Subject: Tracked desilting robot for flooded sewers

Hello,

We run jetting and vacuum trucks for city sewer departments. Many of our pipes can't be drained, and divers are slow and costly. We need a remote-controlled tracked robot that loosens settled silt in completely flooded pipes from DN600 up and sends it to the street. We would take 40 a year.

It works up to 50 m from the shaft, under up to 20 m of water, in sewage full of grit. It should travel at 15 m/min. In a DN600 pipe its cutting edge must come within 50 mm of the invert, and rise to 150 mm for deeper banks. Allow for 10 kg of silt clinging to the cutting gear. The driver must see the work ahead and below.

On most sites our vacuum truck draws the slurry through a DN100 suction hose (ISO 1307). Where the street is too high for suction, the robot must deliver 15 m³/h against 10 m of head into our 80 mm hose. Solids of 35 mm must pass. The crew must be able to open a blocked slurry path at the roadside with hand keys.

Each truck offers oil at 140 bar and 40 L/min through ISO 16028 size 10 couplers, jetting water at 150 bar through a G1/2 coupler, and 24 V. Electrics must be IP68.

We lower the robot level, on a 150 kg davit, through openings of 1,400 x 500 mm. If it dies in the pipe, we haul it out by its tether with 2,000 N.

Build cost should stay under €28,000. Our maker is a small sheet-metal and machine shop. Its tumbler takes pieces up to 300 mm long, and its widest vise opens to 185 mm.

Regards,
Fleet engineering

The designer's answer:

**What the flooded pipe asks for**

The hard cases are a 600 mm bore, 2 bar of outside pressure (20 m x 9.81 kPa), grit at every shaft, and a dead robot pulled by its tether. A slurry pump needs about 2.1 kW at its shaft (7 N m at 2,900 rpm).

**Decisions**

1. **Oil drives everything that works hard.** On the truck's 24 V, the pump alone would draw 2,100 / 24 = 88 A through a 50 m tether. Oil is already there. The pump takes 6 cm³ x 2,900 = 17.4 L/min, the drum 6, the tracks 4.5 and the lift 0.4. That makes 28.3 of the 40 L/min. The 24 V only feeds valves, lamps, electronics, and the camera with its tilt servo.

2. **The belts stand on their outer edges in a round pipe.** The cleats touch a DN600 wall 192 mm from the middle, so the invert lies 300 - √(300² - 192²) = 69.5 mm below the tracks' sole. Six small rollers per side carry each belt's outer edge there. The three road rollers and the idler run between the belt's two rows of lugs.

3. **The whole boom lifts.** Short arms for the cutter alone would be lighter, but they would raise it 154 mm away from a suction hood only 45 mm high inside. So drum, hood, pump, camera and top pipe share one boom, pivoted at the rear, that moves from 4° down to 12° up. It is a box of 304, 192 mm wide, with a 6 mm cheek on the left, where the pump's notch weakens it, and a 4 mm one on the right.

4. **One cylinder lifts it.** At 100 bar its 25 mm bore gives 4,909 N. The lever is 145 mm at the bottom and 128 mm at the top, so the worst torque is 628 N m. Even if the boom's estimated 64 kg and the 10 kg of silt all hung at the drum, they would need 74 x 9.81 x 0.74 = 537 N m. A seat valve holds the load. A burst hose would drop it, so the cylinder comes with a hose-burst valve in its lifting port. The valve makes that port's boss 13 mm longer, and with the boom down the banjo on it would strike the belly plate, so a drain lies there to give it room. A leak too slow to shut the valve still lets the boom sink, so nobody may reach under it while it is raised. A prop isn't in the model yet and must be added.

5. **The drum is split and hangs on a middle arm.** End brackets would stand in the silt beside the teeth. Two halves with flights of opposite hand feed the middle, where the hood draws. Each half gives 45 / 0.097 = 464 N at its tooth tips. The motors are in series. In parallel, the oil would run to the freer half and leave the loaded one standing.

6. **One hub module serves both tracks and both drum halves.** Separate drives would mean two sets of sleeves, seals and jigs, which the cost aim doesn't allow. A 50 cm³ orbital motor sits inside a sleeve that carries two 70 x 90 mm stainless bearings. At 45 rpm the 60 mm cord radius gives 17 m/min. At the peak of 88 N m, the hardened 6 mm dowel that holds the motor takes 88 / 0.0225 = 3,900 N, or 138 MPa in shear. The seal runs on a hardened ring behind a 0.5 mm slit.

7. **Two slurry lines are built in.** Suction can't lift water much beyond 8 m, so the high sites need a pump on board. A recessed vortex impeller leaves 41 mm under its vanes; a closed one would have to pass the solids through its own channels. Its tips run at 19.7 m/s, worth about 20 m of head before losses (u²/2g). The vacuum line rises from the same hood to a pipe on top. A rubber cap shuts whichever line is idle.

8. **The hood's lower corners are rubber.** A steel hood as wide as the tracks would strike a DN600 wall with the boom down. The steel floor is therefore only 280 mm wide, and 3 mm NBR wings fill the corners and fold. Skids at the front lift the hood over pipe joints.

9. **The valves ride on the robot.** Valves on the truck would need ten hoses in the tether. Five NG4 valves on a drilled 6061 manifold need two. A relief valve vents the box if a valve leaks.

**Making 40 a year**

- Chassis, boom and hood: laser-cut 304, folded where needed, TIG-welded and painted. The pivot and pin holes are reamed in line after welding.
- The tray is 312 mm long and 208 mm wide, too big for tumbler and vise, so its edges are broken by hand, as on all pieces over 300 mm. The drum arm, 205 mm across, must be clamped to the mill's table.
- Hubs and shafts: turned. Axles, edge pins, wear rings and impeller are 420, hardened and ground.
- Drum arm, camera housing, manifold and valve box lid: milled 6061.
- Pump casing: sand-cast iron round one core, because its spiral can't be milled in one piece.
- Flights: laser-cut rings pressed to their lead.
- Camera mounts and dome guard: printed PA12, which needs no tools.
- Bought: motors, cylinder, valves, belts, bearings, seals, camera, servo, lamps, plugs and couplers.

**Hoses and leads**

- Ten braided DN6 hoses run from the manifold to tracks, drum, pump and cylinder.
- One cable runs inside the boom to a junction module in the camera head.
- The tether's strength member is shackled to the rear eye and the hoses are strapped to it, so no coupler takes the pull.

**Assembly and roadside service**

1. Weld and paint the chassis, boom, hood unit and top pipe; pin in the cylinder.
2. Fit rollers and idlers, then the track plates with their hubs. Slide the belts on with the idlers forward, and tension them.
3. Build the valve box and screw it into the tray.
4. Build the drum on its arm, screw it to the boom from behind, and add hood, pump casing and camera.
5. Lower the boom in, and push in the pivot shaft and the rod's pin.
6. Lower the pump's head through the boom's top, fit its two oil hoses and close the hatch, which carries the top pipe.
7. Fit the other hoses, cables and covers.

To clear the pump, stop and uncouple the truck's oil and jetting water, lay the water hose and the sling aside, undo six hatch screws and six cover screws, and lift its head out. If its two oil hoses are too short to follow, they come off with a spanner.

**Check against the brief**

- Opening 1,400 x 500 mm: met, about 1,220 x 430 mm over couplers, hose hoop and track hoses.
- 150 kg: to be weighed. A sum over the pieces comes to about 126 kg, and with 10 kg of silt the robot comes up at 136 kg. A manifold of 304 would add 1.9 L x 5.2 kg/L = 10 kg and make that 146 kg, too close for an estimate. The sum leaves out the hoses, leads, oil and sling, so these and the sonar have to fit into the 14 kg that are left.
- Lowered level: missed. The light manifold leaves the rear lighter than the sling was laid out for. The places of its eyes and the lengths of its legs must be worked out anew from a weighed robot. In DN600 the drawn sling, up to 566 mm above the sole, would also strike the crown at 530 mm; it must fold lower.
- 15 m/min: met, 17 m/min at 45 rpm.
- Within 50 mm of a DN600 invert: met, 34 mm at the teeth on both sides of the drum's arm. A strip 40 mm wide under the arm stays uncut. With the boom right down, the end teeth clear the wall by only 0.2 mm, so in DN600 it must stop at 3° down, which still gives 46 mm.
- Up to 150 mm: met, 169 mm on a flat floor. In DN600 the top elbow stops the boom at about 5.5°, which gives 155 mm above the invert.
- 10 kg of silt: met, see decision 4.
- Solids of 35 mm: met, the gaps beside the hood's screen bar are about 40 mm.
- 15 m³/h at 10 m: to be tested.
- 20 m of water and IP68: to be tested. The shaft seals are rated for 5 bar or more.
- 50 m reach: to be tested. The tracks can push 2 x 45 / 0.06 = 1,500 N, but grip will give out first. The tether's drag must be worked out against that grip.
- 2,000 N haul-out: met at the eye, which is rated for 300 kg; the welded rear wall is to be tested.
- Oil, water, 24 V and both slurry hoses: met at the robot, with the couplers and tails asked for. The tether's cores must still be sized, as hot valve coils need 19 of the 24 V.
- View ahead and below: met in clear water if the lens sees 13° below its axis (the front teeth lie 58° down, the tilt ends at 45°), missed in stirred silt until a test shows otherwise. Sewage hides teeth 300 mm from the dome, so the head needs an imaging sonar as well. Its picture at that range, its place and its price are still open. The dome's brow hides most of what lies more than about 14° above level.
- Hand-key service: met, with hex keys and a spanner.
- €28,000: not costed; all prices must be added up before release. The shared hub, laser-cut weldments and bought drives serve it.

Trade-offs, with what they leave open:

- Both drum halves at 45 N m need the full 140 bar, so hose losses come off that torque. These must be worked out, and the tether hoses sized for them.
- The hood's lip rises only to 137 mm.
- The skid webs are estimated at up to 180 MPa, close to the yield of 304. The notched left cheek would reach 175 MPa at 4 mm, and the boom carries the front sling eye, so the cheek is 6 mm: 175 x 4 / 6 = 117 MPa, or more if the stiffer cheek draws load from the right one. Both need a load test, and the 3 mm webs must first be made thicker.
- The tracks have no recoil spring, and the drum has no brake. Teeth that roll under a cleaning hand cut it, so an M8 x 25 screw locks each half, through a hole in its inner flight into the arm. The two screws belong in the robot's kit, but aren't in the model yet. With the oil uncoupled, the crew turns the drum with a bar until the holes meet, and puts them in before anyone cleans it. The halves share their oil, so once one is locked, the other gives way to the bar only slowly, as oil leaks past the motors. They must be out before the oil goes on again. Whether this will do without a brake is a question for the buyer.

**What the model still lacks**

The model that follows has neither the sonar nor the newly levelled sling, and it still lacks the prop, the drum's two lock screws and the thicker skid webs. All of these hold up its release.

design.py (build123d, millimetres) builds the pieces and their assembly, and ends with product, the parts list, where each made piece names the folder of its shop programs. Its other words: bodies: what moves as one, the first standing still; joins: how the copies of a body hold; joints: a tree, each at 0 in the pose drawn; loops: pins that close a linkage; couples: gears, screws, belts and cables; rolls: how it runs on the floor; cables: drawn only; order: each copy with the way it comes from, and how far; show: about six seconds of the product at work; along: threaded on before the wire is fixed; yearly: how many are made in a year; spec: the ratings, loads, sizes and flows of such a product; drives: what moves each axis; tools: tool points with their payload; tolerances: datums, sizes and fits that matter, by piece. Part 1 of 5:

FILE: design.py
"""Hydraulic tracked desilting robot for flooded sewers from DN600 up. It drives toward -y; its left side is +x."""

import math
from collections import namedtuple

from build123d import *


# Tracks
WHEEL_Y, WHEEL_Z, WHEEL_R = -22, 70, 57
BELT_X, BELT_W, BELT_T, CLEAT_H, CLEAT_W = 135, 126, 7, 6, 23
CORD_R, POCKETS, RUN_PITCHES = 60, 12, 11
BELT_PITCH = 2 * math.pi * CORD_R / POCKETS
WHEELBASE = RUN_PITCHES * BELT_PITCH
IDLER_Y = WHEEL_Y + WHEELBASE
LUG_D, LUG_W, LUG_ROWS, LUG_R = 13, 12, (87, 157), 57.5  # drive lugs inside the belt
ROLLER_D, ROLLER_W, ROLLER_YS = 50, 56, (61, 124, 187)
ROLLER_Z = WHEEL_Z - WHEEL_R + ROLLER_D / 2
EDGE_D, EDGE_W, EDGE_GAP, EDGE_YS = 30, 15.5, 0.5, (WHEEL_Y, 36, 100, 165, 232, 298)  # rollers for the belt's outer edge, on which it stands in a round pipe
EDGE_SPIGOT, EDGE_BEARING, EDGE_SEAL, EDGE_COVER, EDGE_GROOVE = 10, (12, 24, 6), (15, 24, 5), (22, 4), (11.5, 1.1)  # each on a 6901 between a seal and an end cover
EDGE_Z = WHEEL_Z - WHEEL_R + EDGE_D / 2
AXLE_D, AXLE_SPIGOT, IDLER_TRAVEL = 15, 12, (-25, 6)  # forward until the belt's lugs pass over the wheels and the plate, back to take up its stretch
IDLER_RIM, IDLER_RELIEF, SPROCKET_GUIDE, SPROCKET_CORE = 8, 18, 5, 99  # silt and stones escape between narrow rims
SCRAPER_W, SCRAPER_T, SCRAPER_TIP, SCRAPER_SCREWS = 42, 4, 13, (-12, 12)
POST, POSTS, TENSION_POST = 25, ((68, 95), (153, 95)), (228, WHEEL_Z)
TENSION_H, TENSION_SCREWS, JACK_INSET, JACK_L = 50, (-14, 14), 13, 120
JACK_WINDOW = ((44, 38), 6, (192, 73))  # lets a spanner reach the jack screws and their nuts
MUD_WINDOW = ((48, 46), 10, (110, 81))  # lets silt out of the track frame
PLATE_X, PLATE_T, PLATE_R = 176, 8, 53
COVER_R, COVER_DEEP, COVER_WALL, COVER_FACE, COVER_BEVEL = 55, 19, 6, 2.5, 2
COVER_SCREWS = ((WHEEL_Y - 20, WHEEL_Z), (WHEEL_Y + 32, WHEEL_Z), (190, 110))
HOSE_NOTCH, ACCESS_SLOT = (62, 152, 100), (IDLER_Y - 6, 32, 15)  # from, to, floor; middle, length, width

# Chassis and tray
SIDE_X, SIDE_T, BELLY_T, BELLY_Z, BELLY_Y = 60, 8, 8, 20, (50, 362)
TRACK_GAP = PLATE_X - SIDE_X - SIDE_T
ROLLER_IN = (TRACK_GAP - ROLLER_W) / 2
TRAY_X, TRAY_T, TRAY_Z, TRAY_TOP, TRAY_Y = 104, 6, 160, 255, (284, 596)
TRAY_FLOOR, TRAY_BEND = TRAY_Z + TRAY_T, 2 * TRAY_T
TRACK_WINDOW, SPANNER_WINDOW = (392, 512), (106, 28)  # for the track hoses' banjos, from and to; under the manifold's front ports
REAR_T, REAR_Y, REAR_TOP = 8, TRAY_Y[1], 297
HOOP_AT, HOOP_R, SLURRY_HOSE = (157, 262), 58, 92  # a hoop carries the slurry hose clear of the track and the oil hoses
YELLOW_T, YELLOW_TOP, YELLOW_HEM, YELLOW_Y = 2, 302, 240, (310, 595)
LAMP_AT, TEST_AT, LENS_D, KEY_HOLE = (-21, 420), (0, 420), 12, 8  # a lens over the status lamp, and a hole over the test plug
PANEL_T, PANEL_Y, PANEL_TOP = 1.5, (324, 592), 296
PANEL_SCREWS = ((400, 247), (575, 247))

# Hub module, the same in both tracks and both drum halves; z runs from its mounting face
MOTOR_D, MOTOR_L, MOTOR_SPIGOT, MOTOR_PCD, MOTOR_SHAFT, SHAFT_END, PORT_OFF = 60, 102, 31.5, 45, 16.5, 131, 14
MOTOR_Z, MOTOR_RING_Z = 1, 5  # the motor hangs by its front; its back stands clear of the mounting face
MOTOR_DOWEL, MOTOR_DOWEL_ANGLE = (6, 12), 270  # it clocks the motor's ports in the sleeve, and takes its torque
SPLINE_TEETH, SPLINE_FROM, SPLINE_ROOT, SPLINE_BORE, SPLINE_D = 9, 109, 13.5, 14, 17  # involute spline 17 x 14 to DIN 5482
SPLINE_MODULE, SPLINE_ANGLE, SPLINE_TOOTH, SPLINE_GAP = 1.6, 30, 3.3, 3.37  # the shaft's tooth and the hub's gap on the pitch circle, about the nominal 3.32
FLANGE_D, FLANGE_T, FLANGE_SEAT, FLANGE_PCD, COUNTERBORE, SLEEVE_L = 102, 11.5, 8, 87, 11, 109  # the flange leaves a slit of 0.5 to the hub, which keeps grit from the seal
FLANGE_DOWEL, DOWEL_ANGLES, DOWEL_OUT = (6, 18), (-120, 120), 7
DIAMOND_LAND, DIAMOND_RELIEF = 1, 1  # the second dowel of each flange and of the drum arm is a diamond pin, so that the two holes' distance may be 0.1 off
DIAMOND_COLLAR, COLLAR_RECESS = (8, 1.5), (8.5, 1.7)  # a flange's pin has a collar, shut in between the flange and what that is screwed to
HUB_BEARING, BEARING_ZS = (70, 90, 10), (26, 86)  # 6814
HUB_SEAL, SEAL_Z, WEAR_SEAT = (75, 95, 10), 13, 71
HUB_FROM, HUB_TO = 12, 110
CAP_D, CAP_FACE, CAP_WEB, CAP_PCD, CAP_BOSS, CAP_END = 116, 119, 113.5, 102, 34, 138
CAP_COUNTERBORE, CAP_SEAT = 10, 114  # the sprocket's screws lie flush, clear of the hood
CAP_RING_Z, END_SEAL, END_SEAL_Z = 105, (26, 5), MOTOR_Z + SHAFT_END + 0.5
RING_GROOVE, RING_DEEP = 2.65, 1.5  # these O-rings have a 2 mm cord, squeezed by a quarter
RING_BORES = {"Cap ring": 87, "Motor ring": MOTOR_D, "Pump ring": 137, "Oil ring": 115, "Pump motor ring": 47, "Impeller ring": 16, "Tail ring": 79, "Dome ring": 70}
WHEEL_BEARING, WHEEL_SEAL, WHEEL_SEAT, AXLE_GROOVE = (15, 32, 9), (15, 32, 7), 18, (14.3, 1.1)  # 6002; each seat takes a bearing, a circlip and a seal
SHEET_6, SHEET_8 = 6, 8

# Drum
DRUM_Y, DRUM_Z, DRUM_D, SHELL_T = -420, 112, 140, 3
SHELL_FROM, SHELL_SEAT, SHELL_TO, CONE_TO, END_D, END_T, END_PCD, END_BORE, CONE_WEB = 1, 108, 113, 161, 112, 6, 78, 60, 6
FLIGHT_T, FLIGHT_LEAD, FLIGHT_SPAN, FLIGHT_Z, FLIGHT_TEETH = 4, 80, 225, 5, 18
FLIGHT_TIP, FLIGHT_END_TIP, TOOTH_H, END_TOOTH_H = 97, 75, 15, 9
FLIGHT_RISE = FLIGHT_LEAD * FLIGHT_SPAN / 360
FLIGHT_STARTS, FLIGHT_GAP = (49, 22), 0.002  # left, right; share of a flight left open at each end
LOCK_AT, LOCK_TOOTH = (80, 40), 1.46  # for cleaning, an M8 screw goes through a hole under this tooth into the arm; radius and angle there
ARM_T, GUARD_T, GALLERY_LEAN, GALLERY_L, GALLERY_D, GALLERY_PITCH = 30, 2, 30, 142, 10, 21
DRUM_TURNS = (120, 0)  # the line of each motor's ports, left and right
STEM_D, STEM_L, STEM_BORE, STEM_WAIST, STEM_LAND, STEM_PLAY = 8, 15, 3.5, 7, 1, 0.1  # a stem floats between each port and the arm, and takes up 0.3 of offset
STEM_RING, STEM_GROOVE = (5.5, 1.5), (5.7, 2)  # an O-ring at each of its ends
PORT_STUD, PORT_NECK, PORT_COLLAR, PORT_KEY, PORT_SOCKET = 12, (11.7, 2.5), (20, 3), 6, 10  # the stem's bush is tightened to 35 N m in the motor's port
PORT_SEAL, PORT_RECESS, SOCKET_DEEP, SOCKET_LEAD = (14.7, 21, 1.5), (22, 4), 9, 0.6  # its bonded seal; its room and the stem's socket in the arm
LINK_AT, LINK_D, LINK_PLUG = -10, 6, (7, 7.5)  # a cross drilling puts the two motors in series
GUARD_FROM, GUARD_SPAN, GUARD_BOLTS = 91, 254, (102, 332)  # degrees from the rear, over the top
HEEL_T, HEEL_OVER, ARM_BOLT_ZS, ARM_DOWEL_ZS, ARM_DOWEL = 30, 13, (138, 187, 236), (162, 212), (8, 20)  # the heel is screwed to the front wall from behind
ARM_PIN_HEAD = 9  # the heel's upper pin is relieved until just under the heel's face

# Spray bar
BAR_Y, BAR_Z, BAR_D, BAR_WALL, BAR_L, BAR_PLUG = -410, 240, 25, 4, 420, 4
NOZZLES, NOZZLE_PITCH, NOZZLE_DOWN, BAR_INLET_X = 5, 85, 40, -150
BOSS_HOLE, NOZZLE_BOSS, INLET_BOSS = 14, (15, 8), (19, 20)  # welded bosses carry the threads: across, high
EAR_T, EAR_BOLTS = 8, ((-386, 240), (-389, 222))

# Boom
BOOM_X, BOOM_T, BOOM_BOTTOM, BOOM_END, SLOPE, TOP_GAP = 95, 4, 172, 288, 7, 0.5
LEFT_CHEEK_T = 6  # the pump's notch weakens it; it grows outward
WALL_Y, WALL_T, WALL_TOP, WALL_BOTTOM = -283, 8, 370, 122
WALL_BACK = WALL_Y + WALL_T
PIVOT = (310, 218)
PIVOT_D, PIVOT_TUBE, PIVOT_X, BUSH_OD, LIFT_RANGE = 20, 32, 96, 23, (-4, 12)
PUMP_NOTCH = ((-180, BOOM_BOTTOM - 10), (-180, 260, 6), (-146, 260, 12), (-128, 297, 6), (212, 271, 16), (212, BOOM_BOTTOM - 10))
BELT_NOTCH = ((-110, BOOM_BOTTOM - 10), (-70, 185, 20), (-10, 185, 20), (290, BOOM_BOTTOM - 10))  # the same room over the right belt as under the volute
WALL_SCREWS = ((-66, 252), (66, 252), (-66, 196), (66, 196))
BASE_PIN, ROD_PIN, PIN_D, LUG_GAP = (280, 56), (90, 226), 16, 21
CYLINDER_CLOSED, STROKE = 244.5, 39  # the ends of the stroke are the boom's hard stops, 0.2 degrees beyond its range
RIB_DEEP, RIB_END, TIE_H = 24, 14, 24
CYLINDER_L = math.dist(BASE_PIN, ROD_PIN)
CYLINDER_PORTS = (35, 51 + STROKE)
CYLINDER_BOSSES = (41, 28)  # from the axis to each port's mouth; the lifting port holds a hose-burst valve
TILT_SENSOR = (200, 250)
FRONT_EYE, SLING_EYE = (-74, -258), (128, 335)  # the line between the sling's eyes must pass over the centre of mass, and is still to be levelled
HATCH_X, HATCH_NOSE, HATCH_END, HATCH_SCREWS = 86, 59, 114, [(x, y) for x in (-74, 74) for y in (-205, 14, 104)]  # it lifts off with the top pipe
PUMP_OPENING, RISER_OPENING, MOTOR_OPENING = (174, 154), 106, 76  # the pump's head comes out through the boom's top

# Vacuum pipe and hood
RISER_Y, PIPE_Z, ELBOW_D, ELBOW_WALL, ELBOW_TO = -222, 419, 110, 3, -85
PIPE_D, PIPE_WALL, PIPE_Y, COUPLING_D, COUPLING_L = 114.3, 2, (-105, 455), 122, 58
VACUUM_HOSE, BEAD_H, BEAD_L, COLLAR_L = 102, 1.5, 12, 12  # the bore of a DN100 suction hose to ISO 1307
BLANK_WALL, BLANK_FLOOR, BLANK_DEEP, CLAMP_W = 3, 6, 29, 12  # a rubber cap shuts each slurry line until its hose goes on
STRUT_Y, STRUT_W, STRUT_DROP, GUSSET_T = 55, 40, 48, 4
PIPE_RIB_X, PIPE_RIB_T, PIPE_RIB_Y, PIPE_RIB_FOOT = 42, 3, (140, 295), 362  # a rib under each side of the pipe
RISER_D, RISER_WALL, RISER_PROUD, GROMMET_HOLE = 88.9, 3, 8, 96
HOOD_T, HOOD_FLOOR, HOOD_TOP, HOOD_X, HOOD_MOUTH, HOOD_BROW = 3, 14, 62, 210, -258, (140, -292)
HOOD_CORNER, HOOD_SWEEP = (205, -226), 28  # of the wings' middle line
FLOOR_X, ROOF_X, WALL_CUT = 140, 203, ((10, 54), (72, 17))  # the steel clears a DN600 bore with the boom right down; rubber wings fill the corners
SKID_W, SKID_L, SKID_RISE = 35, 30, 30
WEB_X, WEB_Y = 130, (-284, -239)  # a web ties each skid to the hood's top, and leaves a gap of 40 behind it
WING_FLOOR, WING_L, WING_FOLD, WING_SCREWS, WING_SCREW_Z, STRIP = 6, 86, (5, 68), (28, 76), 54, (68, 12)  # along the wall from the corner
THROAT_X, THROAT_END, SCREEN_AT = 36, ((36, 15), (15, 36), (0.3, 36)), (6, -165)  # the wall's middle round the pump's inlet
INLET_D, INLET_WALL, DECK_Z, SCREEN_D = 70, 3, 160, 8

# Pump; z runs from the middle of the volute
PUMP_X, PUMP_Y, PUMP_Z = 10, -80, 226
POT_R, POT_TOP, POT_FOOT, POT_FLOOR, POT_ROOF, POT_WALL, POT_MOUTH, MOUTH_BEVEL, FOOT_D, POT_BLEND = 86, 50, -58, -41, 30, 7, 140, 1, 120, 3
POT_BELLY, RIM_R = -50, 84  # inside this radius the volute stays under the roof, clear of the screws and the O-ring
SPIRAL = ((-175, 46, 28), (-135, 50, 34), (-95, 54, 40), (-55, 63, 44), (-18, 73, 47))  # angle, distance and radius of the volute
OUTLET_AT, OUTLET_HEADING, OUTLET_D, OUTLET_BORE, OUTLET_PCD, OUTLET_RUNS = (108, 130), 13, 104, 76, 91, (95, 45, 0)
VOLUTE_FLAT = -44  # volute and tail are flat below, so that stones on the left belt pass under them with the boom right down
TAIL_D, TAIL_L, TAIL_FLANGE, TAIL_FLANGE_T = 80, 52, 112, 9  # for an 80 mm slurry hose
FOOT_PCD, FOOT_SPLAY, POT_PCD = 104, 20, 155  # the foot screws stand beside the hood's throat, where a straight key reaches them
PUMP_MOTOR_PCD, PUMP_MOTOR_Z, PUMP_MOTOR_TURN, PUMP_PILOT, PUMP_SHAFT, PUMP_SHAFT_L = 90, 62, 30, (47, 4), 12, 30
PUMP_COVER_FACE, PUMP_COVER_T, PUMP_COVER_FLATS, PUMP_RING_Z = 22, 7, 150, 41
FACE_SEAL, SEAL_SEAT, SEAL_ROOM, PUMP_BEARING = (25, 47, 13), (42, 8), 56, (20, 42, 12)  # a mechanical seal at its working length, and a 6004
OIL_ROOM, OIL_FLOOR, OIL_TROUGH, OIL_RING_Z, FILL_R = 118, 42, (66, 117, 12), 51, 49  # a room of 0.1 L for oil between the seal and the motor
OIL_WAY_W, OIL_WAY_DEEP = 18, 3.5  # a channel under the oil's level joins the trough to the seal
HOUSING_D, HOUSING_FOOT, HOUSING_PCD, BEARING_FLOAT = 140, 43.5, 129, 0.5
IMPELLER_D, VANES, VANE_T, VANE_Z, SHROUD_Z, IMPELLER_NOSE, BACK_VANE_H = 130, 6, 6, 0, (14, 18), 10, 3
VANE_TAPER_L, VANE_TAPER_H = 12, 4  # the vanes' tips are cut back, so that solids of 40 mm ride up onto the volute's floor

# Valve box; its origin is the middle of the manifold's underside
BOX_Y, BOX_W, BOX_L, MANIFOLD_H, MANIFOLD_PAD_H = 488, 184, 210, 54, 2
GASKET_T, GASKET_W, REBATE = 2, 4.5, 1.6  # a gasket lies in a rebate, which squeezes it by a fifth when metal meets metal
LID_H, LID_TOP, LID_FLANGE, LID_ROOM, LID_OUTSIDE = 64, 13, 8, (168, 174), (176, 188)
LID_ROOM_PLAN, LID_OUTSIDE_PLAN, LID_WINDOW_PLAN = (LID_ROOM, 11), (LID_OUTSIDE, 14), ((128, 152), 11)  # all plugs are reached through the window
BOX_COVER_T, BOX_COVER_SCREWS = 6, [(x, y) for x in (-74.5, 74.5) for y in (-60, 0, 60)] + [(x, y) for x in (-35, 35) for y in (-87, 87)]
VALVE_PITCH, VALVE_BODY, VALVE_H = 33, (32, 62), 33
VALVE_XS = [k * VALVE_PITCH for k in range(-2, 3)]
# Each valve's face is ISO 4401-02-01-0-05 (size 02, NG4), about its middle and with the spool along y
PORT_P, PORT_T, PORT_A, PORT_B, VALVE_PORT_D = (9, 0), (-9, 0), (0, -7.7), (0, 7.7), 4.5
VALVE_SCREWS, VALVE_PIN, VALVE_PIN_HOLE = ((-11.25, -12), (11.25, -12), (-12, 12), (12, 12)), (6.5, 14.5), (3.4, 4)
PRESSURE_GALLERY, RETURN_GALLERY, BRANCH_X = (-2.5, 24), (26, 35), -10  # y and z of the two galleries across the block; a branch joins each T port to the second
MAIN_D, BRANCH_D, BRANCH_PLUG = 9, 8, (9, 10)
FRONT_LEVELS, TRACK_A, TRACK_B = (12, 40), (-20, 33), (11, 12)  # B and A at the front, far enough apart for an open spanner; y and z of the tracks' ports in the sides
SUPPLY_PORTS = ((-55, 22), (BRANCH_X, RETURN_GALLERY[1]))  # x and z: pressure, return
PRESSURE_AT = (SUPPLY_PORTS[0][0], 75)
LID_SCREWS = [(s * x, y) for y, xs in ((-99.5, (16.5, 47, 84)), (99.5, (37, 84))) for x in xs for s in (1, -1)]  # between the ports
MANIFOLD_SCREWS = [(s * x, y) for s in (1, -1) for x, y in ((50, -55), (79, 80))]
BOARD_SIZE, BOARD_T, STANDOFF_H = (150, 84), 1.6, 5
BOARD_HOLES = [(x, y) for x in (-70, 70) for y in (-24, 24)]
VALVE_SOCKETS, HEAD_SOCKET, DEPTH_SOCKET, PRESSURE_SOCKET, LAMP_SOCKET, SOCKET_H = (-36, -18, 0, 18, 36), 54, -56, -42, 20, 3
BULKHEAD_XS, LID_PORT_Z, TETHER_X, DEPTH_X = (-62, 62), 38, -20, -58
RELIEF_Z, RELIEF_PORT = 24, (16, 1.5)  # a relief valve under the board's level lets out what a valve leaks
WATER_BLOCK, WATER_AT, WATER_OUT, REAR_EYE = (60, 40, 52), (66, 225), 16, (16, 245)

# Camera head; its origin is the middle of the dome's seat, z looks ahead and y up
CAMERA_Y, CAMERA_Z, HEAD_X, HEAD_DEEP, HEAD_FOOT, HEAD_EAVE, BARREL_R = -347, 391, 98, 63.5, -62, -15, 46
LAMP_X, LAMP_Y, LAMP_D, LAMP_DEEP, BEZEL, BEZEL_T, BEZEL_SCREWS = 68, -33, 26, 14, (45, 32), 3, (36, 23)
DOME_R, DOME_WALL, DOME_FLANGE, DOME_FLANGE_T, GUARD_PCD, GUARD_RING_T, BROW_Y = 32, 3, 78, 4, 85, 5, 9
BROW_VENTS, BROW_VENT = ((-10, 10), (10, 10)), (16, 9)  # two slots in the brow's top, as x and z; long, wide
VENT_SCREW = (-28, -52)  # a sealing screw under the dome, where the head is tested for leaks
HEAD_BASE_T, BRACKET_T, BRACKET_W, BRACKET_SCREWS = 6, 4, 96, ((-33, 302), (33, 302))
WELL_D, WELL_DEEP, TROUGH, TROUGH_Z, TROUGH_TOP = 66, 46, ((164, 22), 7), -31, -28
BASE_SCREWS = [(x, z) for x in (-38, 38) for z in (-10, -50)] + [(x, TROUGH_Z) for x in (-91.5, 91.5)]
HEAD_BULKHEAD, TILT_Z, CUBE, SERVO_X, SERVO_EARS = (68, -43), -6, 14, 13, (2, -25)
HOLDER_SCREWS, JUNCTION, JUNCTION_X = ((-18, 8), (6, 20)), (44, 16, 14), 28

OIL_PORT, PLUG_PORT, PORT_DEEP, PLUG_DEEP = (14, 1.5), (10, 1), 13.5, 10  # M14 x 1.5 for DN6 hose
DOWEL_PRESS, DOWEL_SLIP = -0.02, 0.03  # reamed under and over size
DOWEL_ZONE = 0.05  # position tolerance of the dowel holes for the hub flanges and the drum arm's heel, which are reamed through the bushes of a jig
SEAL_GRIP = 0.1  # of an expander plug as set, and of the rubber cup and bellows of a mechanical seal
G18, G14, G38, G12 = (9.728, 0.907), (13.157, 1.337), (16.662, 1.337), (20.955, 1.814)  # pipe threads to ISO 228
PITCH = {2: 0.4, 3: 0.5, 4: 0.7, 5: 0.8, 6: 1, 8: 1.25, 10: 1.5}
CLEAR = {2: 2.4, 3: 3.4, 4: 4.5, 5: 5.5, 6: 6.6, 8: 9, 10: 11}
UP, DOWN, LEFT, RIGHT, BACK, AHEAD = (0, 0, 1), (0, 0, -1), (1, 0, 0), (-1, 0, 0), (0, 1, 0), (0, -1, 0)
ON_FLOOR = (Align.CENTER, Align.CENTER, Align.MIN)

Drilling = namedtuple("Drilling", "at along d depth pitch blind reamed")


def polar(r, angle, about=(0, 0)):
    return about[0] + r * math.cos(math.radians(angle)), about[1] + r * math.sin(math.radians(angle))


def ring(pcd, count, start=0):
    return [polar(pcd / 2, start + 360 * k / count) for k in range(count)]


def level(points, z):
    return [(x, y, z) for x, y in points]


def drilled(points, along, d, depth, blind=False, reamed=False):
    return [Drilling(tuple(at), tuple(along), d, depth, 0, blind, reamed) for at in points]


def tapped(points, along, thread, depth, blind=False):
    d, pitch = thread if isinstance(thread, tuple) else (thread, PITCH[thread])
    return [Drilling(tuple(at), tuple(along), d, depth, pitch, blind, False) for at in points]


def core_d(hole):
    return round(hole.d - hole.pitch + 0.01, 1)


def facing(at, along, across=None):
    """A place whose z points along the given way."""
    return Location(Plane(at, x_dir=across, z_dir=along))


def side_view(x, y=0, z=0):
    """A place whose X, Y and Z are the robot's y, z and x."""
    return facing((x, y, z), LEFT, BACK)


def front_view(y, x=0, z=0):
    """A place whose X and Y are the robot's x and z."""
    return facing((x, y, z), AHEAD, LEFT)


def broken(points):
    """The corners of a turned section; a third number chamfers that corner."""
    corners = []
    for before, point, after in zip([points[-1], *points], points, [*points[1:], points[0]]):
        for other in (before, after) if len(point) > 2 else (None,):
            share = point[2] / math.dist(point[:2], other[:2]) if other else 0
            corners.append(tuple(point[i] + (other[i] - point[i]) * share if other else point[i] for i in (0, 1)))
    return corners


def half_section(points):
    """A turned section of (radius, z) corners, to revolve about z."""
    return Face(Wire.make_polygon([(r, 0, z) for r, z in broken(points)]))


def outline(points, plane=Plane.XY):
    """A flat face through the corners; a third number rounds that corner."""
    face = Face(Wire.make_polygon([p[:2] for p in points]))
    for x, y, radius in (p for p in points if len(p) > 2):
        face = face.fillet_2d(radius, [face.vertices().sort_by_distance((x, y, 0))[0]])
    return plane.from_local_coords(face if face.normal_at().Z > 0 else -face)


def symmetric(half):
    return half + [(-p[0], *p[1:]) for p in half[::-1]]


def rounded(size, radius, at=(0, 0)):
    with BuildSketch() as shape, Locations(at):
        RectangleRounded(*size, radius)
    return shape.face()


def folded(middle, t, plane=Plane.XY, radius=None):
    """The section of a sheet of thickness t, bent along its middle line; the inside radius is t unless it is given."""
    points, sides, radius = [Vector(*p) for p in middle], ([], []), radius or t
    ways = [(b - a).normalized() for a, b in zip(points, points[1:])]
    for point, before, after in zip(points, [ways[0], *ways], [*ways, ways[-1]]):
        mitre, turn = Vector(0, 0, 1).cross(before + after) / (1 + before.dot(after)), before.cross(after).Z
        for side, sign in zip(sides, (1, -1)):
            corner = point + mitre * sign * t / 2
            side.append((corner.X, corner.Y, radius if turn * sign > 0 else radius + t) if abs(turn) > 1e-6 else (corner.X, corner.Y))
    return outline(sides[0] + sides[1][::-1], plane)


def drill(holes):
    """Cuts the holes. A blind one ends in the drill's point, three pitches past its thread."""
    tools = []
    for hole in holes:
        r, steps = hole.d / 2, [(0, 0), (hole.d / 2, 0), (hole.d / 2, hole.depth)]
        if hole.blind and hole.pitch:
            r = core_d(hole) / 2
            steps += [(r, hole.depth), (r, hole.depth + 3 * hole.pitch)]
        steps.append((0, steps[-1][1] + 0.6 * r * hole.blind))
        tools.append(Solid.revolve(half_section(steps), 360, Axis.Z).moved(facing(hole.at, hole.along)))
    for size in sorted({(h.d, h.along) for h in holes}):
        add([tool for tool, h in zip(tools, holes) if (h.d, h.along) == size], mode=Mode.SUBTRACT)


def boom_top(y):
    return WALL_TOP - (y - WALL_Y) * math.tan(math.radians(SLOPE))


def on_boom(x, y):
    """The sloping top of the boom at that place."""
    return Plane((x, y, boom_top(y)), x_dir=LEFT, z_dir=(0, *polar(1, 90 - SLOPE)))


# ---------------------------------------------------------------- chassis


def idler_slot(width):
    with BuildSketch() as slot, Locations((IDLER_Y + sum(IDLER_TRAVEL) / 2, WHEEL_Z)):
        SlotCenterToCenter(IDLER_TRAVEL[1] - IDLER_TRAVEL[0], width)
    return slot.face()


def make_chassis_side():
    with BuildPart() as side:
        with BuildSketch():
            add(outline([(42, 16, 10), (374, 16, 20), (440, 110, 20), (440, TRAY_Z), (TRAY_Y[0] + 6, TRAY_Z), (232, 116, 20), (42, 116, 10)]))
            with Locations(*[(y, ROLLER_Z) for y in ROLLER_YS]):
                Circle(AXLE_SPIGOT / 2, mode=Mode.SUBTRACT)
            add([idler_slot(AXLE_SPIGOT), rounded(*JACK_WINDOW), rounded(*MUD_WINDOW)], mode=Mode.SUBTRACT)
            with Locations(BASE_PIN):
                Circle(12, mode=Mode.SUBTRACT)  # lets the cylinder's pin in
        extrude(amount=SIDE_T)
    return side.part


def make_belly_plate():
    with BuildPart() as plate:
        with BuildSketch(), Locations((0, sum(BELLY_Y) / 2)):
            Rectangle(2 * SIDE_X, BELLY_Y[1] - BELLY_Y[0])
            with Locations((0, -90), (0, 11)):
                Circle(15, mode=Mode.SUBTRACT)  # drains; the banjo on the cylinder's lifting port dips into the rear one
        extrude(amount=BELLY_T)
    return plate.part


LUG_HOLES = drilled([(0, 0, SHEET_8)], DOWN, PIN_D, SHEET_8, reamed=True)


def make_base_lug():
    foot = BELLY_Z + BELLY_T - BASE_PIN[1]
    with BuildPart() as lug:
        extrude(outline([(-28, foot), (28, foot), (11, 17, 13), (-11, 17, 13)]), SHEET_8)
        drill(LUG_HOLES)
    return lug.part


POST_HOLES = tapped([(0, 0, TRACK_GAP)], DOWN, 8, 17, True)
SCRAPER_POST_HOLES = POST_HOLES + tapped([(0, POST / 2, TRACK_GAP / 2 + z) for z in SCRAPER_SCREWS], AHEAD, 6, POST)
JACK_ZS = (JACK_INSET, TRACK_GAP - JACK_INSET)
TENSION_HOLES = tapped([(0, y, TRACK_GAP) for y in TENSION_SCREWS], DOWN, 8, 17, True) + tapped([(-POST / 2, 0, z) for z in JACK_ZS], LEFT, 8, POST)


def post(height, holes):
    with BuildPart() as bar:
        Box(POST, height, TRACK_GAP, align=ON_FLOOR)
        drill(holes)
    return bar.part


def make_track_post():
    return post(POST, POST_HOLES)


def make_scraper_post():
    return post(POST, SCRAPER_POST_HOLES)


def make_tension_post():
    return post(TENSION_H, TENSION_HOLES)


TRAY_HOLES = [
    *[h for s in (1, -1) for h in drilled([(s * TRAY_X, *PIVOT)], (-s, 0, 0), PIVOT_D, TRAY_T, reamed=True)],
    *[h for s in (1, -1) for h in tapped([(s * TRAY_X, *p) for p in PANEL_SCREWS], (-s, 0, 0), 5, TRAY_T)],
    *drilled([(x, BOX_Y + y, TRAY_FLOOR) for x, y in MANIFOLD_SCREWS], DOWN, CLEAR[8], TRAY_T),
]


def make_tray():
    x = TRAY_X - TRAY_T / 2
    with BuildPart() as tray:
        extrude(folded([(-x, TRAY_TOP), (-x, TRAY_Z + TRAY_T / 2), (x, TRAY_Z + TRAY_T / 2), (x, TRAY_TOP)], TRAY_T, Plane.XZ.offset(-TRAY_Y[0]), TRAY_BEND), TRAY_Y[1] - TRAY_Y[0], BACK)
        with Locations(*[(s * TRAY_X, sum(TRACK_WINDOW) / 2, TRAY_Z) for s in (1, -1)]):
            Box(44, TRACK_WINDOW[1] - TRACK_WINDOW[0], 104, mode=Mode.SUBTRACT)
        extrude(Pos(0, BOX_Y - BOX_L / 2 - SPANNER_WINDOW[1] / 2, TRAY_Z) * rounded(SPANNER_WINDOW, 6), TRAY_T, mode=Mode.SUBTRACT)
        drill(TRAY_HOLES)
    return tray.part


WATER_SCREWS = [(s * 22, 0) for s in (1, -1)]
REAR_HOLES = tapped([(WATER_AT[0] + x, WATER_AT[1], REAR_T) for x, _ in WATER_SCREWS], DOWN, 6, REAR_T)


def make_rear_wall():
    # the notch lets the valve box's lid lift off with its tether socket and depth sensor
    x, floor, bend = TRAY_X, TRAY_FLOOR + MANIFOLD_H + LID_PORT_Z - 16, TRAY_BEND + TRAY_T
    notch = [(TETHER_X + 16, REAR_TOP, 4), (TETHER_X + 16, floor, 12), (DEPTH_X - 16, floor, 12), (DEPTH_X - 16, REAR_TOP, 4)]
    out, low, high = HOOP_AT[0] + HOOP_R, HOOP_AT[1] - HOOP_R, HOOP_AT[1] + HOOP_R
    hoop = [(x, low, 12), (out, low, HOOP_R - 1), (out, high, HOOP_R - 1), (SLING_EYE[0] + 20, high, 6)]
    ear = [(SLING_EYE[0] + 20, SLING_EYE[1] + 18, 16), (SLING_EYE[0] - 14, SLING_EYE[1] + 18, 16), (WATER_AT[0], REAR_TOP, 20)]
    with BuildPart() as wall:
        with BuildSketch():
            add(outline([(-x, TRAY_Z, bend), (x, TRAY_Z, bend), *hoop, *ear, *notch, (-x, REAR_TOP, 6)]))
            with Locations(*[(x, TRAY_FLOOR + z) for x, z in SUPPLY_PORTS]):
                Circle(12.5, mode=Mode.SUBTRACT)
            with Locations(REAR_EYE, SLING_EYE):
                Circle(CLEAR[10] / 2, mode=Mode.SUBTRACT)
            with Locations(HOOP_AT):
                Circle(GROMMET_HOLE / 2, mode=Mode.SUBTRACT)
        extrude(amount=REAR_T)
        drill(REAR_HOLES)
    return wall.part


def make_yellow_cover():
    t, (front, rear), top = YELLOW_T, YELLOW_Y, YELLOW_TOP - YELLOW_T / 2
    x, start = TRAY_X + t / 2, YELLOW_Y[0] + 3 * YELLOW_T
    with BuildPart() as cover:
        extrude(folded([(-x, YELLOW_HEM), (-x, top), (x, top), (x, YELLOW_HEM)], t, Plane.XZ.offset(-start)), rear - start, BACK)
        extrude(folded([(start, top), (front + t / 2, top), (front + t / 2, TRAY_TOP + 1)], t, Plane.YZ), TRAY_X - t, both=True)
        with BuildSketch(Plane.YZ), Locations(*PANEL_SCREWS):
            Circle(CLEAR[5] / 2)
        extrude(amount=2 * TRAY_X, both=True, mode=Mode.SUBTRACT)
        drill(drilled([(*LAMP_AT, YELLOW_TOP)], DOWN, LENS_D, t) + drilled([(*TEST_AT, YELLOW_TOP)], DOWN, KEY_HOLE, t))
    return cover.part


def make_side_panel():
    with BuildPart() as panel:
        with BuildSketch():
            add(outline([(PANEL_Y[0], YELLOW_HEM, 3), (PANEL_Y[1], YELLOW_HEM, 3), (PANEL_Y[1], PANEL_TOP, 3), (PANEL_Y[0], PANEL_TOP, 3)]))
            with Locations(*PANEL_SCREWS):
                Circle(CLEAR[5] / 2, mode=Mode.SUBTRACT)
        extrude(amount=PANEL_T)
    return panel.part


WATER_IN, WATER_TOP = [(0, 0, WATER_BLOCK[2])], [(0, -WATER_BLOCK[1] / 2, WATER_OUT)]
WATER_HOLES = [
    *drilled(level(WATER_SCREWS, 0), UP, CLEAR[6], WATER_BLOCK[2]),
    *drilled(WATER_IN, DOWN, 12, WATER_BLOCK[2] - WATER_OUT + 2, True), *tapped(WATER_IN, DOWN, G12, 17, True),
    *tapped(WATER_TOP, BACK, G38, 15, True),
]


def make_water_block():
    with BuildPart() as block:
        Box(*WATER_BLOCK, align=ON_FLOOR)
        drill(WATER_HOLES)
    return block.part


# ---------------------------------------------------------------- tracks

FRAME_SCREWS = [*POSTS, *[(TENSION_POST[0], WHEEL_Z + z) for z in TENSION_SCREWS], *[(y, ROLLER_Z) for y in ROLLER_YS]]
FLANGE_SCREWS, FLANGE_DOWELS = ring(FLANGE_PCD, 6, 30), [polar(FLANGE_PCD / 2, a) for a in DOWEL_ANGLES]
EDGE_ROLLERS, PLATE_DOWELS = [(y, EDGE_Z) for y in EDGE_YS], [(WHEEL_Y + b, WHEEL_Z + a) for a, b in FLANGE_DOWELS]
PLATE_HOLES = [
    *tapped(level([*[(WHEEL_Y + b, WHEEL_Z + a) for a, b in FLANGE_SCREWS], *COVER_SCREWS], PLATE_T), DOWN, 6, PLATE_T),
    *drilled(level(PLATE_DOWELS, PLATE_T), DOWN, FLANGE_DOWEL[0] + DOWEL_SLIP, PLATE_T, reamed=True),
    *drilled(level(EDGE_ROLLERS, PLATE_T), DOWN, EDGE_SPIGOT + DOWEL_PRESS, PLATE_T, reamed=True),
]


def track_shape(radius, centres=WHEELBASE):
    with BuildSketch() as shape, Locations((WHEEL_Y + centres / 2, WHEEL_Z)):
        SlotCenterToCenter(centres, 2 * radius)
    return shape.face()


def make_track_plate():
    """It ends inside the idler's rim when that is right forward, so that the slack belt passes over it."""
    with BuildPart() as plate:
        with BuildSketch():
            add(track_shape(PLATE_R, WHEELBASE + IDLER_TRAVEL[0]))
            with Locations(*FRAME_SCREWS):
                Circle(CLEAR[8] / 2, mode=Mode.SUBTRACT)
            add([idler_slot(CLEAR[8]), rounded(*JACK_WINDOW), rounded(*MUD_WINDOW)], mode=Mode.SUBTRACT)
            with Locations((WHEEL_Y, WHEEL_Z)):
                SlotCenterToCenter(2 * PORT_OFF, 23, 90, mode=Mode.SUBTRACT)  # the motor's ports
        extrude(amount=PLATE_T)
        drill(PLATE_HOLES)
    return plate.part


COVER_HOLES = drilled(level(COVER_SCREWS, 0), UP, CLEAR[6], COVER_DEEP)


def cover_notch():
    start, end, floor = HOSE_NOTCH
    return outline([(start - 40, 140), (start + 25, floor, 8), (end, floor, 8), (end, 140)])


def access_slot():
    with BuildSketch() as slot, Locations((ACCESS_SLOT[0], WHEEL_Z)):
        SlotOverall(*ACCESS_SLOT[1:])
    return slot.face()


def cover_room():
    """The hollow behind the cover's face, round the screws' bosses. It is open below, where the edge rollers reach the belt."""
    x, y = COVER_SCREWS[2]
    top, r = WHEEL_Z + COVER_R - COVER_WALL, COVER_R - COVER_WALL
    with BuildSketch() as room:
        add(track_shape(r))
        add(outline([(x - 8, top + 5), (x - 8, y - 8, 7), (x + 8, y - 8, 7), (x + 8, top + 5)]), mode=Mode.SUBTRACT)
        fillet([v for v in room.vertices() if abs(abs(v.X - x) - 8) < 0.1 and abs(v.Y - top) < 0.1], 6.5)
        front, rear = EDGE_YS[0] - EDGE_D / 2 - 2, EDGE_YS[-1] + EDGE_D / 2 + 2
        add(outline([(front, 0, 7), (rear, 0, 7), (rear, WHEEL_Z), (front, WHEEL_Z)]))
        with Locations(*COVER_SCREWS[:2]):
            Circle(7, mode=Mode.SUBTRACT)
    return room.face()


def make_left_track_cover():
    with BuildPart() as cover:
        extrude(track_shape(COVER_R), COVER_DEEP)
        chamfer(cover.faces().sort_by(Axis.Z)[-1].edges(), COVER_BEVEL)
        extrude(cover_room(), COVER_DEEP - COVER_FACE, UP, mode=Mode.SUBTRACT)
        extrude(cover_notch(), COVER_DEEP, mode=Mode.SUBTRACT)
        extrude(access_slot(), COVER_DEEP, mode=Mode.SUBTRACT)
        drill(COVER_HOLES)
    return cover.part


def make_right_track_cover():
    with BuildPart() as cover:
        mirror(make_left_track_cover(), about=Plane.YZ)
    return cover.part


WHEEL_BEARING_ZS = (ROLLER_IN + WHEEL_SEAT - WHEEL_BEARING[2], ROLLER_IN + ROLLER_W - WHEEL_SEAT)
AXLE_CLIP_ZS = (WHEEL_BEARING_ZS[0] - 0.05 - AXLE_GROOVE[1], WHEEL_BEARING_ZS[1] + WHEEL_BEARING[2] + 0.05)
AXLE_R = AXLE_D / 2 - 0.01  # g6, as the outer rings turn


def axle_section(stock=0):
    """With that much left for grinding where the seals run and the bearings sit."""
    r, spigot, (root, width) = AXLE_R + stock, AXLE_SPIGOT / 2 - 0.1, AXLE_GROOVE
    grooves = [corner for z in AXLE_CLIP_ZS for corner in ((r, z), (root / 2, z), (root / 2, z + width), (r, z + width))]
    return [(0, -SIDE_T), (spigot, -SIDE_T, 0.8), (spigot, 0), (r, 0, 0.5 + stock), *grooves, (r, TRACK_GAP, 0.8 + stock), (0, TRACK_GAP)]


def spacer(seat, d, length):
    """The section of a ring that slips over a seat of that diameter."""
    return [(seat / 2 + 0.05, 0, 0.3), (d / 2, 0, 0.3), (d / 2, length, 0.3), (seat / 2 + 0.05, length, 0.3)]


EDGE_BEARING_Z, EDGE_END = EDGE_GAP + EDGE_SEAL[2], EDGE_GAP + EDGE_W  # from the track plate's outer face
EDGE_SHOULDER = EDGE_BEARING_Z + EDGE_BEARING[2]
EDGE_CLIP_Z, EDGE_PIN_END = EDGE_SHOULDER + 0.05, EDGE_SHOULDER + 2
EDGE_JOURNAL_R, EDGE_SEAT_R = EDGE_BEARING[0] / 2 - 0.005, EDGE_BEARING[1] / 2 - 0.005  # g6 and M6: the outer ring turns
EDGE_ROLLER = [
    (EDGE_SEAT_R, EDGE_GAP, 0.5), (EDGE_D / 2, EDGE_GAP, 0.5), (EDGE_D / 2, EDGE_END, 0.5), (EDGE_COVER[0] / 2, EDGE_END, 0.5),
    (EDGE_COVER[0] / 2, EDGE_SHOULDER), (EDGE_SEAT_R, EDGE_SHOULDER),
]


def edge_pin_section(stock=0):
    """With that much left for grinding on the spigot, the seal's land and the journal."""
    spigot, land, journal, (root, width) = EDGE_SPIGOT / 2 + stock, EDGE_SEAL[0] / 2 + stock, EDGE_JOURNAL_R + stock, EDGE_GROOVE
    groove = [(journal, EDGE_CLIP_Z), (root / 2, EDGE_CLIP_Z), (root / 2, EDGE_CLIP_Z + width), (journal, EDGE_CLIP_Z + width)]
    return [
        (0, 0.5 - PLATE_T), (spigot, 0.5 - PLATE_T, 0.5 + stock), (spigot, 0), (land, 0, 0.2 + stock), (land, EDGE_BEARING_Z, 0.5 + stock), (journal, EDGE_BEARING_Z),
        *groove, (journal, EDGE_PIN_END, 0.2 + stock), (0, EDGE_PIN_END),
    ]


def turned(section, holes=()):
    with BuildPart() as piece:
        revolve(half_section(section), Axis.Z)
        drill(holes)
    return piece.part


def make_axle():
    return turned(axle_section(), POST_HOLES)


def wheel_section(d, relief=0):
    seat, deep = WHEEL_BEARING[1] / 2 - 0.045, WHEEL_SEAT  # tight, for the acetal relaxes; shoulders and circlips keep the rings in place
    groove = [(d / 2, IDLER_RIM), (d / 2 - relief, IDLER_RIM), (d / 2 - relief, ROLLER_W - IDLER_RIM), (d / 2, ROLLER_W - IDLER_RIM)] * bool(relief)
    return [(seat, 0, 0.5), (d / 2, 0, 1), *groove, (d / 2, ROLLER_W, 1), (seat, ROLLER_W, 0.5), (seat, ROLLER_W - deep), (seat - 2, ROLLER_W - deep), (seat - 2, deep), (seat, deep)]


ROAD_ROLLER, IDLER = wheel_section(ROLLER_D), wheel_section(2 * WHEEL_R, IDLER_RELIEF)


def make_road_roller():
    return turned(ROAD_ROLLER)


def make_idler():
    return turned(IDLER)


def make_edge_roller():
    return turned(EDGE_ROLLER)


def make_edge_pin():
    return turned(edge_pin_section())


def make_scraper():
    """It lies on the front post, and keeps the sprocket's groove clear."""
    x, back = SCRAPER_W / 2, POSTS[0][0] + POST / 2
    with BuildPart() as blade:
        with BuildSketch():
            add(outline(symmetric([(x, SCRAPER_TIP, 1), (x, back, 3)])))
            with Locations(*[(x, POSTS[0][0]) for x in SCRAPER_SCREWS]):
                Circle(CLEAR[6] / 2, mode=Mode.SUBTRACT)
        extrude(amount=SCRAPER_T)
    return blade.part


def belt_stations():
    """A place on the line between the wheels' centres for each pitch, with Y pointing out of the loop."""
    half = [Location((k * BELT_PITCH, 0)) for k in range(RUN_PITCHES)] + [Location((WHEELBASE, 0), -360 * k / POCKETS) for k in range(POCKETS // 2)]
    return half + [Location((WHEELBASE, 0), 180) * place for place in half]


def make_rubber_track():
    back = WHEEL_R + BELT_T
    cleat = Solid.make_loft([Wire.make_polygon([(a * w / 2, y, b * l / 2) for a, b in ((1, 1), (1, -1), (-1, -1), (-1, 1))]) for w, l, y in ((CLEAT_W + 2, BELT_W - 1, back - 1.5), (CLEAT_W - 4, BELT_W - 12, back + CLEAT_H))], True)
    lugs = [Solid.make_cylinder(LUG_D / 2, LUG_W, Plane((0, LUG_R, x - BELT_X - LUG_W / 2))) for x in LUG_ROWS]
    with BuildPart() as belt:
        with BuildSketch(), Locations((WHEELBASE / 2, 0)):
            SlotCenterToCenter(WHEELBASE, 2 * back)
            SlotCenterToCenter(WHEELBASE, 2 * WHEEL_R, mode=Mode.SUBTRACT)
        extrude(amount=BELT_W / 2, both=True)
        with Locations(*belt_stations()):
            add(lugs)
            add(cleat)
    return belt.part


# ---------------------------------------------------------------- hub module

SEAT_R, RACE_R, BEARING_W = HUB_BEARING[0] / 2 - 0.005, HUB_BEARING[1] / 2 - 0.015, HUB_BEARING[2]  # h6 and N7: the outer ring turns
CLIP_Z, MOTOR_ROOM, MOTOR_FRONT = BEARING_ZS[1] + BEARING_W, MOTOR_D / 2 + 0.3, MOTOR_Z + MOTOR_L
SLEEVE = [
    (MOTOR_ROOM, 0, 0.5), (FLANGE_D / 2, 0, 0.5), (FLANGE_D / 2, FLANGE_T, 0.3), (WEAR_SEAT / 2 - 0.03, FLANGE_T), (WEAR_SEAT / 2 - 0.03, BEARING_ZS[0] - 1), (SEAT_R, BEARING_ZS[0] - 0.5),
    (SEAT_R, CLIP_Z), (SEAT_R - 1.5, CLIP_Z), (SEAT_R - 1.5, CLIP_Z + RING_GROOVE), (SEAT_R, CLIP_Z + RING_GROOVE), (SEAT_R, SLEEVE_L, 1),
    (MOTOR_SPIGOT / 2 + 0.03, SLEEVE_L, 0.3), (MOTOR_SPIGOT / 2 + 0.03, MOTOR_FRONT), (MOTOR_ROOM, MOTOR_FRONT),
    (MOTOR_ROOM, MOTOR_RING_Z + RING_GROOVE), (MOTOR_D / 2 + RING_DEEP, MOTOR_RING_Z + RING_GROOVE), (MOTOR_D / 2 + RING_DEEP, MOTOR_RING_Z), (MOTOR_ROOM, MOTOR_RING_Z),
]
HUB_SPACER = spacer(HUB_BEARING[0], HUB_SEAL[0], BEARING_ZS[1] - BEARING_ZS[0] - BEARING_W)
MOTOR_SCREWS, MOTOR_DOWELS = ring(MOTOR_PCD, 3, 90), [polar(MOTOR_PCD / 2, MOTOR_DOWEL_ANGLE)]

FLANGE_HOLES = drilled(level(FLANGE_SCREWS, 0), UP, CLEAR[6], FLANGE_T) + drilled(level(FLANGE_DOWELS, 0), UP, FLANGE_DOWEL[0] + DOWEL_PRESS, FLANGE_T, reamed=True)
SLEEVE_HOLES = [
    *FLANGE_HOLES,
    *drilled(level(MOTOR_SCREWS, SLEEVE_L), DOWN, CLEAR[6], SLEEVE_L - MOTOR_FRONT),
    *drilled(level(MOTOR_DOWELS, SLEEVE_L), DOWN, MOTOR_DOWEL[0] + DOWEL_PRESS, SLEEVE_L - MOTOR_FRONT, reamed=True),
]
COUNTERBORES = drilled(level(FLANGE_SCREWS, FLANGE_T), DOWN, COUNTERBORE, FLANGE_T - FLANGE_SEAT)
COLLAR_RECESSES = drilled(level(FLANGE_DOWELS[1:], 0), UP, *COLLAR_RECESS)
HUB_BORE = [
    (RACE_R, HUB_TO, 1), (RACE_R, BEARING_ZS[1]), (RACE_R - 2, BEARING_ZS[1]), (RACE_R - 2, BEARING_ZS[0] + BEARING_W), (RACE_R, BEARING_ZS[0] + BEARING_W),
    (RACE_R, SEAL_Z + HUB_SEAL[2], 0.5), (HUB_SEAL[1] / 2, SEAL_Z + HUB_SEAL[2]), (HUB_SEAL[1] / 2, HUB_FROM, 0.6),
]
CAP_SCREWS = ring(CAP_PCD, 6, 15)
HUB_HOLES = tapped(level(CAP_SCREWS, HUB_TO), DOWN, 5, 13.5, True)
POCKET_D = LUG_D + 1
POCKET_ZS = ((HUB_FROM, PLATE_X - LUG_ROWS[1] + LUG_W / 2 + 1), (PLATE_X - LUG_ROWS[0] - LUG_W / 2 - 1, HUB_TO))
RELIEF_ZS = (POCKET_ZS[0][1] + SPROCKET_GUIDE, POCKET_ZS[1][0] - SPROCKET_GUIDE)
SPROCKET = [(WHEEL_R, HUB_FROM, 0.5), (WHEEL_R, RELIEF_ZS[0]), *[(SPROCKET_CORE / 2, z) for z in RELIEF_ZS], (WHEEL_R, RELIEF_ZS[1]), (WHEEL_R, HUB_TO, 0.5), *HUB_BORE]
PILOT_R = RACE_R - 0.03
DRIVE_CAP = [
    (SPLINE_BORE / 2, CAP_WEB, 0.5), (41, CAP_WEB), (41, CAP_RING_Z - 2.5, 0.3), (PILOT_R, CAP_RING_Z - 2.5, 0.8), (PILOT_R, CAP_RING_Z), (RACE_R - RING_DEEP, CAP_RING_Z),
    (RACE_R - RING_DEEP, CAP_RING_Z + RING_GROOVE), (PILOT_R, CAP_RING_Z + RING_GROOVE), (PILOT_R, HUB_TO), (CAP_D / 2, HUB_TO, 0.5), (CAP_D / 2, CAP_FACE, 1),
    (CAP_BOSS / 2, CAP_FACE), (CAP_BOSS / 2, CAP_END, 1), (END_SEAL[0] / 2, CAP_END, 0.5), (END_SEAL[0] / 2, END_SEAL_Z), (SPLINE_BORE / 2, END_SEAL_Z),
]
CAP_HOLES = drilled(level(CAP_SCREWS, CAP_FACE), DOWN, CLEAR[5], CAP_FACE - HUB_TO)
CAP_COUNTERBORES = drilled(level(CAP_SCREWS, CAP_FACE), DOWN, CAP_COUNTERBORE, CAP_FACE - CAP_SEAT)


def spline_flanks(width, steps):
    """The involute flanks of teeth so wide on the pitch circle, in their order round the spline, each as points so many steps apart."""
    pitch = SPLINE_MODULE * SPLINE_TEETH

    def involute(d):
        pressure = math.acos(pitch * math.cos(math.radians(SPLINE_ANGLE)) / d)
        return math.tan(pressure) - pressure

    diameters = [SPLINE_ROOT + (SPLINE_D - SPLINE_ROOT) * k / steps for k in range(steps + 1)]
    half = [(d / 2, math.degrees(width / pitch + involute(pitch) - involute(d))) for d in diameters]
    return [[polar(r, 360 * k / SPLINE_TEETH - side * a) for r, a in half[::side]] for k in range(SPLINE_TEETH) for side in (1, -1)]


def spline(width):
    flanks = spline_flanks(width, 4)
    with BuildSketch() as section:
        with BuildLine():
            for flank, following in zip(flanks, flanks[1:] + flanks[:1]):
                Spline(*flank)
                RadiusArc(flank[-1], following[0], -math.hypot(*flank[-1]))
        make_face()
    return section.face()


def make_motor_sleeve():
    return turned(SLEEVE, SLEEVE_HOLES + COUNTERBORES + COLLAR_RECESSES)


def wear_section(stock=0):
    """The hub's seal runs on this hardened ring, which is also the inner bearing's shoulder."""
    bore, rim = WEAR_SEAT / 2 - stock, HUB_SEAL[0] / 2 + stock
    return [(bore, FLANGE_T, 0.3 + stock), (rim, FLANGE_T, 0.3 + stock), (rim, BEARING_ZS[0], 0.8 + stock), (bore, BEARING_ZS[0], 0.2 + stock)]


def make_wear_ring():
    return turned(wear_section())


def make_hub_spacer():
    return turned(HUB_SPACER)


def make_sprocket():
    with BuildPart() as wheel:
        revolve(half_section(SPROCKET), Axis.Z)
        for low, high in POCKET_ZS:
            with Locations((0, 0, low)), PolarLocations(LUG_R, POCKETS):
                Cylinder(POCKET_D / 2, high - low, align=ON_FLOOR, mode=Mode.SUBTRACT)
        drill(HUB_HOLES)
    return wheel.part


def make_drive_cap():
    with BuildPart() as cap:
        revolve(half_section(DRIVE_CAP), Axis.Z)
        extrude(Pos(0, 0, CAP_WEB) * spline(SPLINE_GAP), END_SEAL_Z - CAP_WEB, UP, mode=Mode.SUBTRACT)
        drill(CAP_HOLES + CAP_COUNTERBORES)
    return cap.part


# ---------------------------------------------------------------- drum

DRUM_R, SHELL_R, SPOOL_TO = DRUM_D / 2, DRUM_D / 2 - SHELL_T, CONE_TO - CONE_WEB
LAND_R, CONE_R = SHELL_R - 0.25, SHELL_R - 0.15  # the hub's lands, over which the shell slides; the cone's spigot
DRUM_HUB = [(LAND_R, HUB_FROM, 1), (LAND_R, HUB_FROM + 10), (51, HUB_FROM + 10), (51, HUB_TO - 20), (LAND_R, HUB_TO - 20), (LAND_R, HUB_TO, 3), *HUB_BORE]
SPOOL_FLANGE = CAP_FACE + 5
SPOOL = [(CAP_BOSS / 2 + 0.05, CAP_FACE, 0.5), (CAP_D / 2, CAP_FACE, 0.5), (CAP_D / 2, SPOOL_FLANGE, 0.5), (45, SPOOL_FLANGE), (45, SPOOL_TO, 0.5), (33, SPOOL_TO, 0.5), (33, SPOOL_FLANGE), (CAP_BOSS / 2 + 0.05, SPOOL_FLANGE)]
END_SCREWS = ring(END_PCD, 6, 15)
SPOOL_HOLES = drilled(level(CAP_SCREWS, CAP_FACE), UP, CLEAR[5], SPOOL_FLANGE - CAP_FACE) + tapped(level(END_SCREWS, SPOOL_TO), DOWN, 6, 15, True)
CONE = [(CONE_R - 2.8, HUB_TO + 0.5), (CONE_R, HUB_TO + 0.5, 0.5), (CONE_R, SHELL_TO), (DRUM_R, SHELL_TO), (END_D / 2, CONE_TO), (END_BORE / 2, CONE_TO, 0.5), (END_BORE / 2, SPOOL_TO), (END_D / 2 - 1.5, SPOOL_TO), (CONE_R - 2.8, CAP_FACE + 3)]
CONE_HOLES = drilled(level(END_SCREWS, CONE_TO), DOWN, CLEAR[6], CONE_WEB)
END_CAP = [(0, SPOOL_TO + 1), (END_BORE / 2 - 0.05, SPOOL_TO + 1, 0.8), (END_BORE / 2 - 0.05, CONE_TO), (END_D / 2, CONE_TO), (END_D / 2, CONE_TO + END_T, 2.5), (0, CONE_TO + END_T)]
END_HOLES = drilled(level(END_SCREWS, CONE_TO + END_T), DOWN, CLEAR[6], END_T)


def tube(d, wall, length):
    with BuildPart() as piece:
        with BuildSketch():
            Circle(d / 2)
            Circle(d / 2 - wall, mode=Mode.SUBTRACT)
        extrude(amount=length)
    return piece.part


def make_drum_hub():
    return turned(DRUM_HUB, HUB_HOLES)


def make_drum_spool():
    return turned(SPOOL, SPOOL_HOLES)


def shell_section(stock=0):
    """With that much left in the bore, short of the cone's seat. It is bored to size after the cone and the flights are welded on."""
    step = [(SHELL_R, SHELL_SEAT), (SHELL_R - stock, SHELL_SEAT)] * bool(stock)
    return [(SHELL_R - stock, SHELL_FROM, 0.6), (DRUM_R, SHELL_FROM, 0.3), (DRUM_R, SHELL_TO, 0.3), (SHELL_R, SHELL_TO, 0.3), *step]


def make_drum_shell():
    return turned(shell_section())


def make_drum_cone():
    return turned(CONE, CONE_HOLES)


def make_end_cap():
    return turned(END_CAP, END_HOLES)


def helicoid(hand, inner, outer, beyond, z, thickness):
    """A screw surface over one flight and so many degrees beyond each end, with that thickness along z."""
    rise = FLIGHT_LEAD * (FLIGHT_SPAN + 2 * beyond) / 360
    start = (0, 0, z - FLIGHT_LEAD * beyond / 360)
    edges = [Edge.make_helix(FLIGHT_LEAD, rise, r, lefthand=hand < 0).rotate(Axis.Z, -hand * beyond).translate(start) for r in (inner, outer)]
    return Solid.extrude(Face.make_surface_from_curves(*edges), (0, 0, thickness))


def flight_radii(share, last):
    """Of a flight's foot, its teeth's roots and their tips. The last flight of each half follows the cone."""
    z, fall = (FLIGHT_Z + FLIGHT_RISE * (2 + share), share) if last else (0, 0)
    tip = FLIGHT_TIP + (FLIGHT_END_TIP - FLIGHT_TIP) * fall
    return DRUM_R + 0.2 - max(z - SHELL_TO, 0) * (DRUM_D - END_D) / 2 / (CONE_TO - SHELL_TO), tip - TOOTH_H - (END_TOOTH_H - TOOTH_H) * fall, tip


def flight_plan(hand, last):
    """The toothed outline seen along the drum."""
    def rim(share, tip):
        return polar(flight_radii(share, last)[1 + tip], hand * share * FLIGHT_SPAN)

    def foot(share):
        return rim(share, -1)

    tooth = ((0.08, 0), (0.5, 1), (0.88, 1), (0.83, 0))  # raked forward, the way the drum cuts
    teeth = [rim((k + along) / FLIGHT_TEETH, tip) for k in range(FLIGHT_TEETH) for along, tip in tooth]
    knee = (SHELL_TO - FLIGHT_Z) / FLIGHT_RISE - 2
    start, end = FLIGHT_GAP, 1 - FLIGHT_GAP
    stops = [start, *[knee + (end - knee) * k / 4 for k in range(5)]] if last else [start, end]
    with BuildSketch() as plan:
        with BuildLine():
            Polyline(foot(start), rim(start, 0), *teeth, rim(end, 0), foot(end))
            for a, b in zip(stops, stops[1:]):
                ThreePointArc(foot(a), foot((a + b) / 2), foot(b))
        make_face()
        if not last:
            with Locations(polar(LOCK_AT[0], hand * LOCK_TOOTH / FLIGHT_TEETH * FLIGHT_SPAN)):
                Circle(CLEAR[8] / 2, mode=Mode.SUBTRACT)
    return plan.face()


def flight(hand, last):
    with BuildPart() as piece:
        add(helicoid(hand, 50, FLIGHT_TIP + 8, 5, 0, FLIGHT_T))
        extrude(flight_plan(hand, last).translate((0, 0, -FLIGHT_T)), FLIGHT_LEAD, UP, mode=Mode.INTERSECT)
    return piece.part


def make_left_flight():
    return flight(1, False)
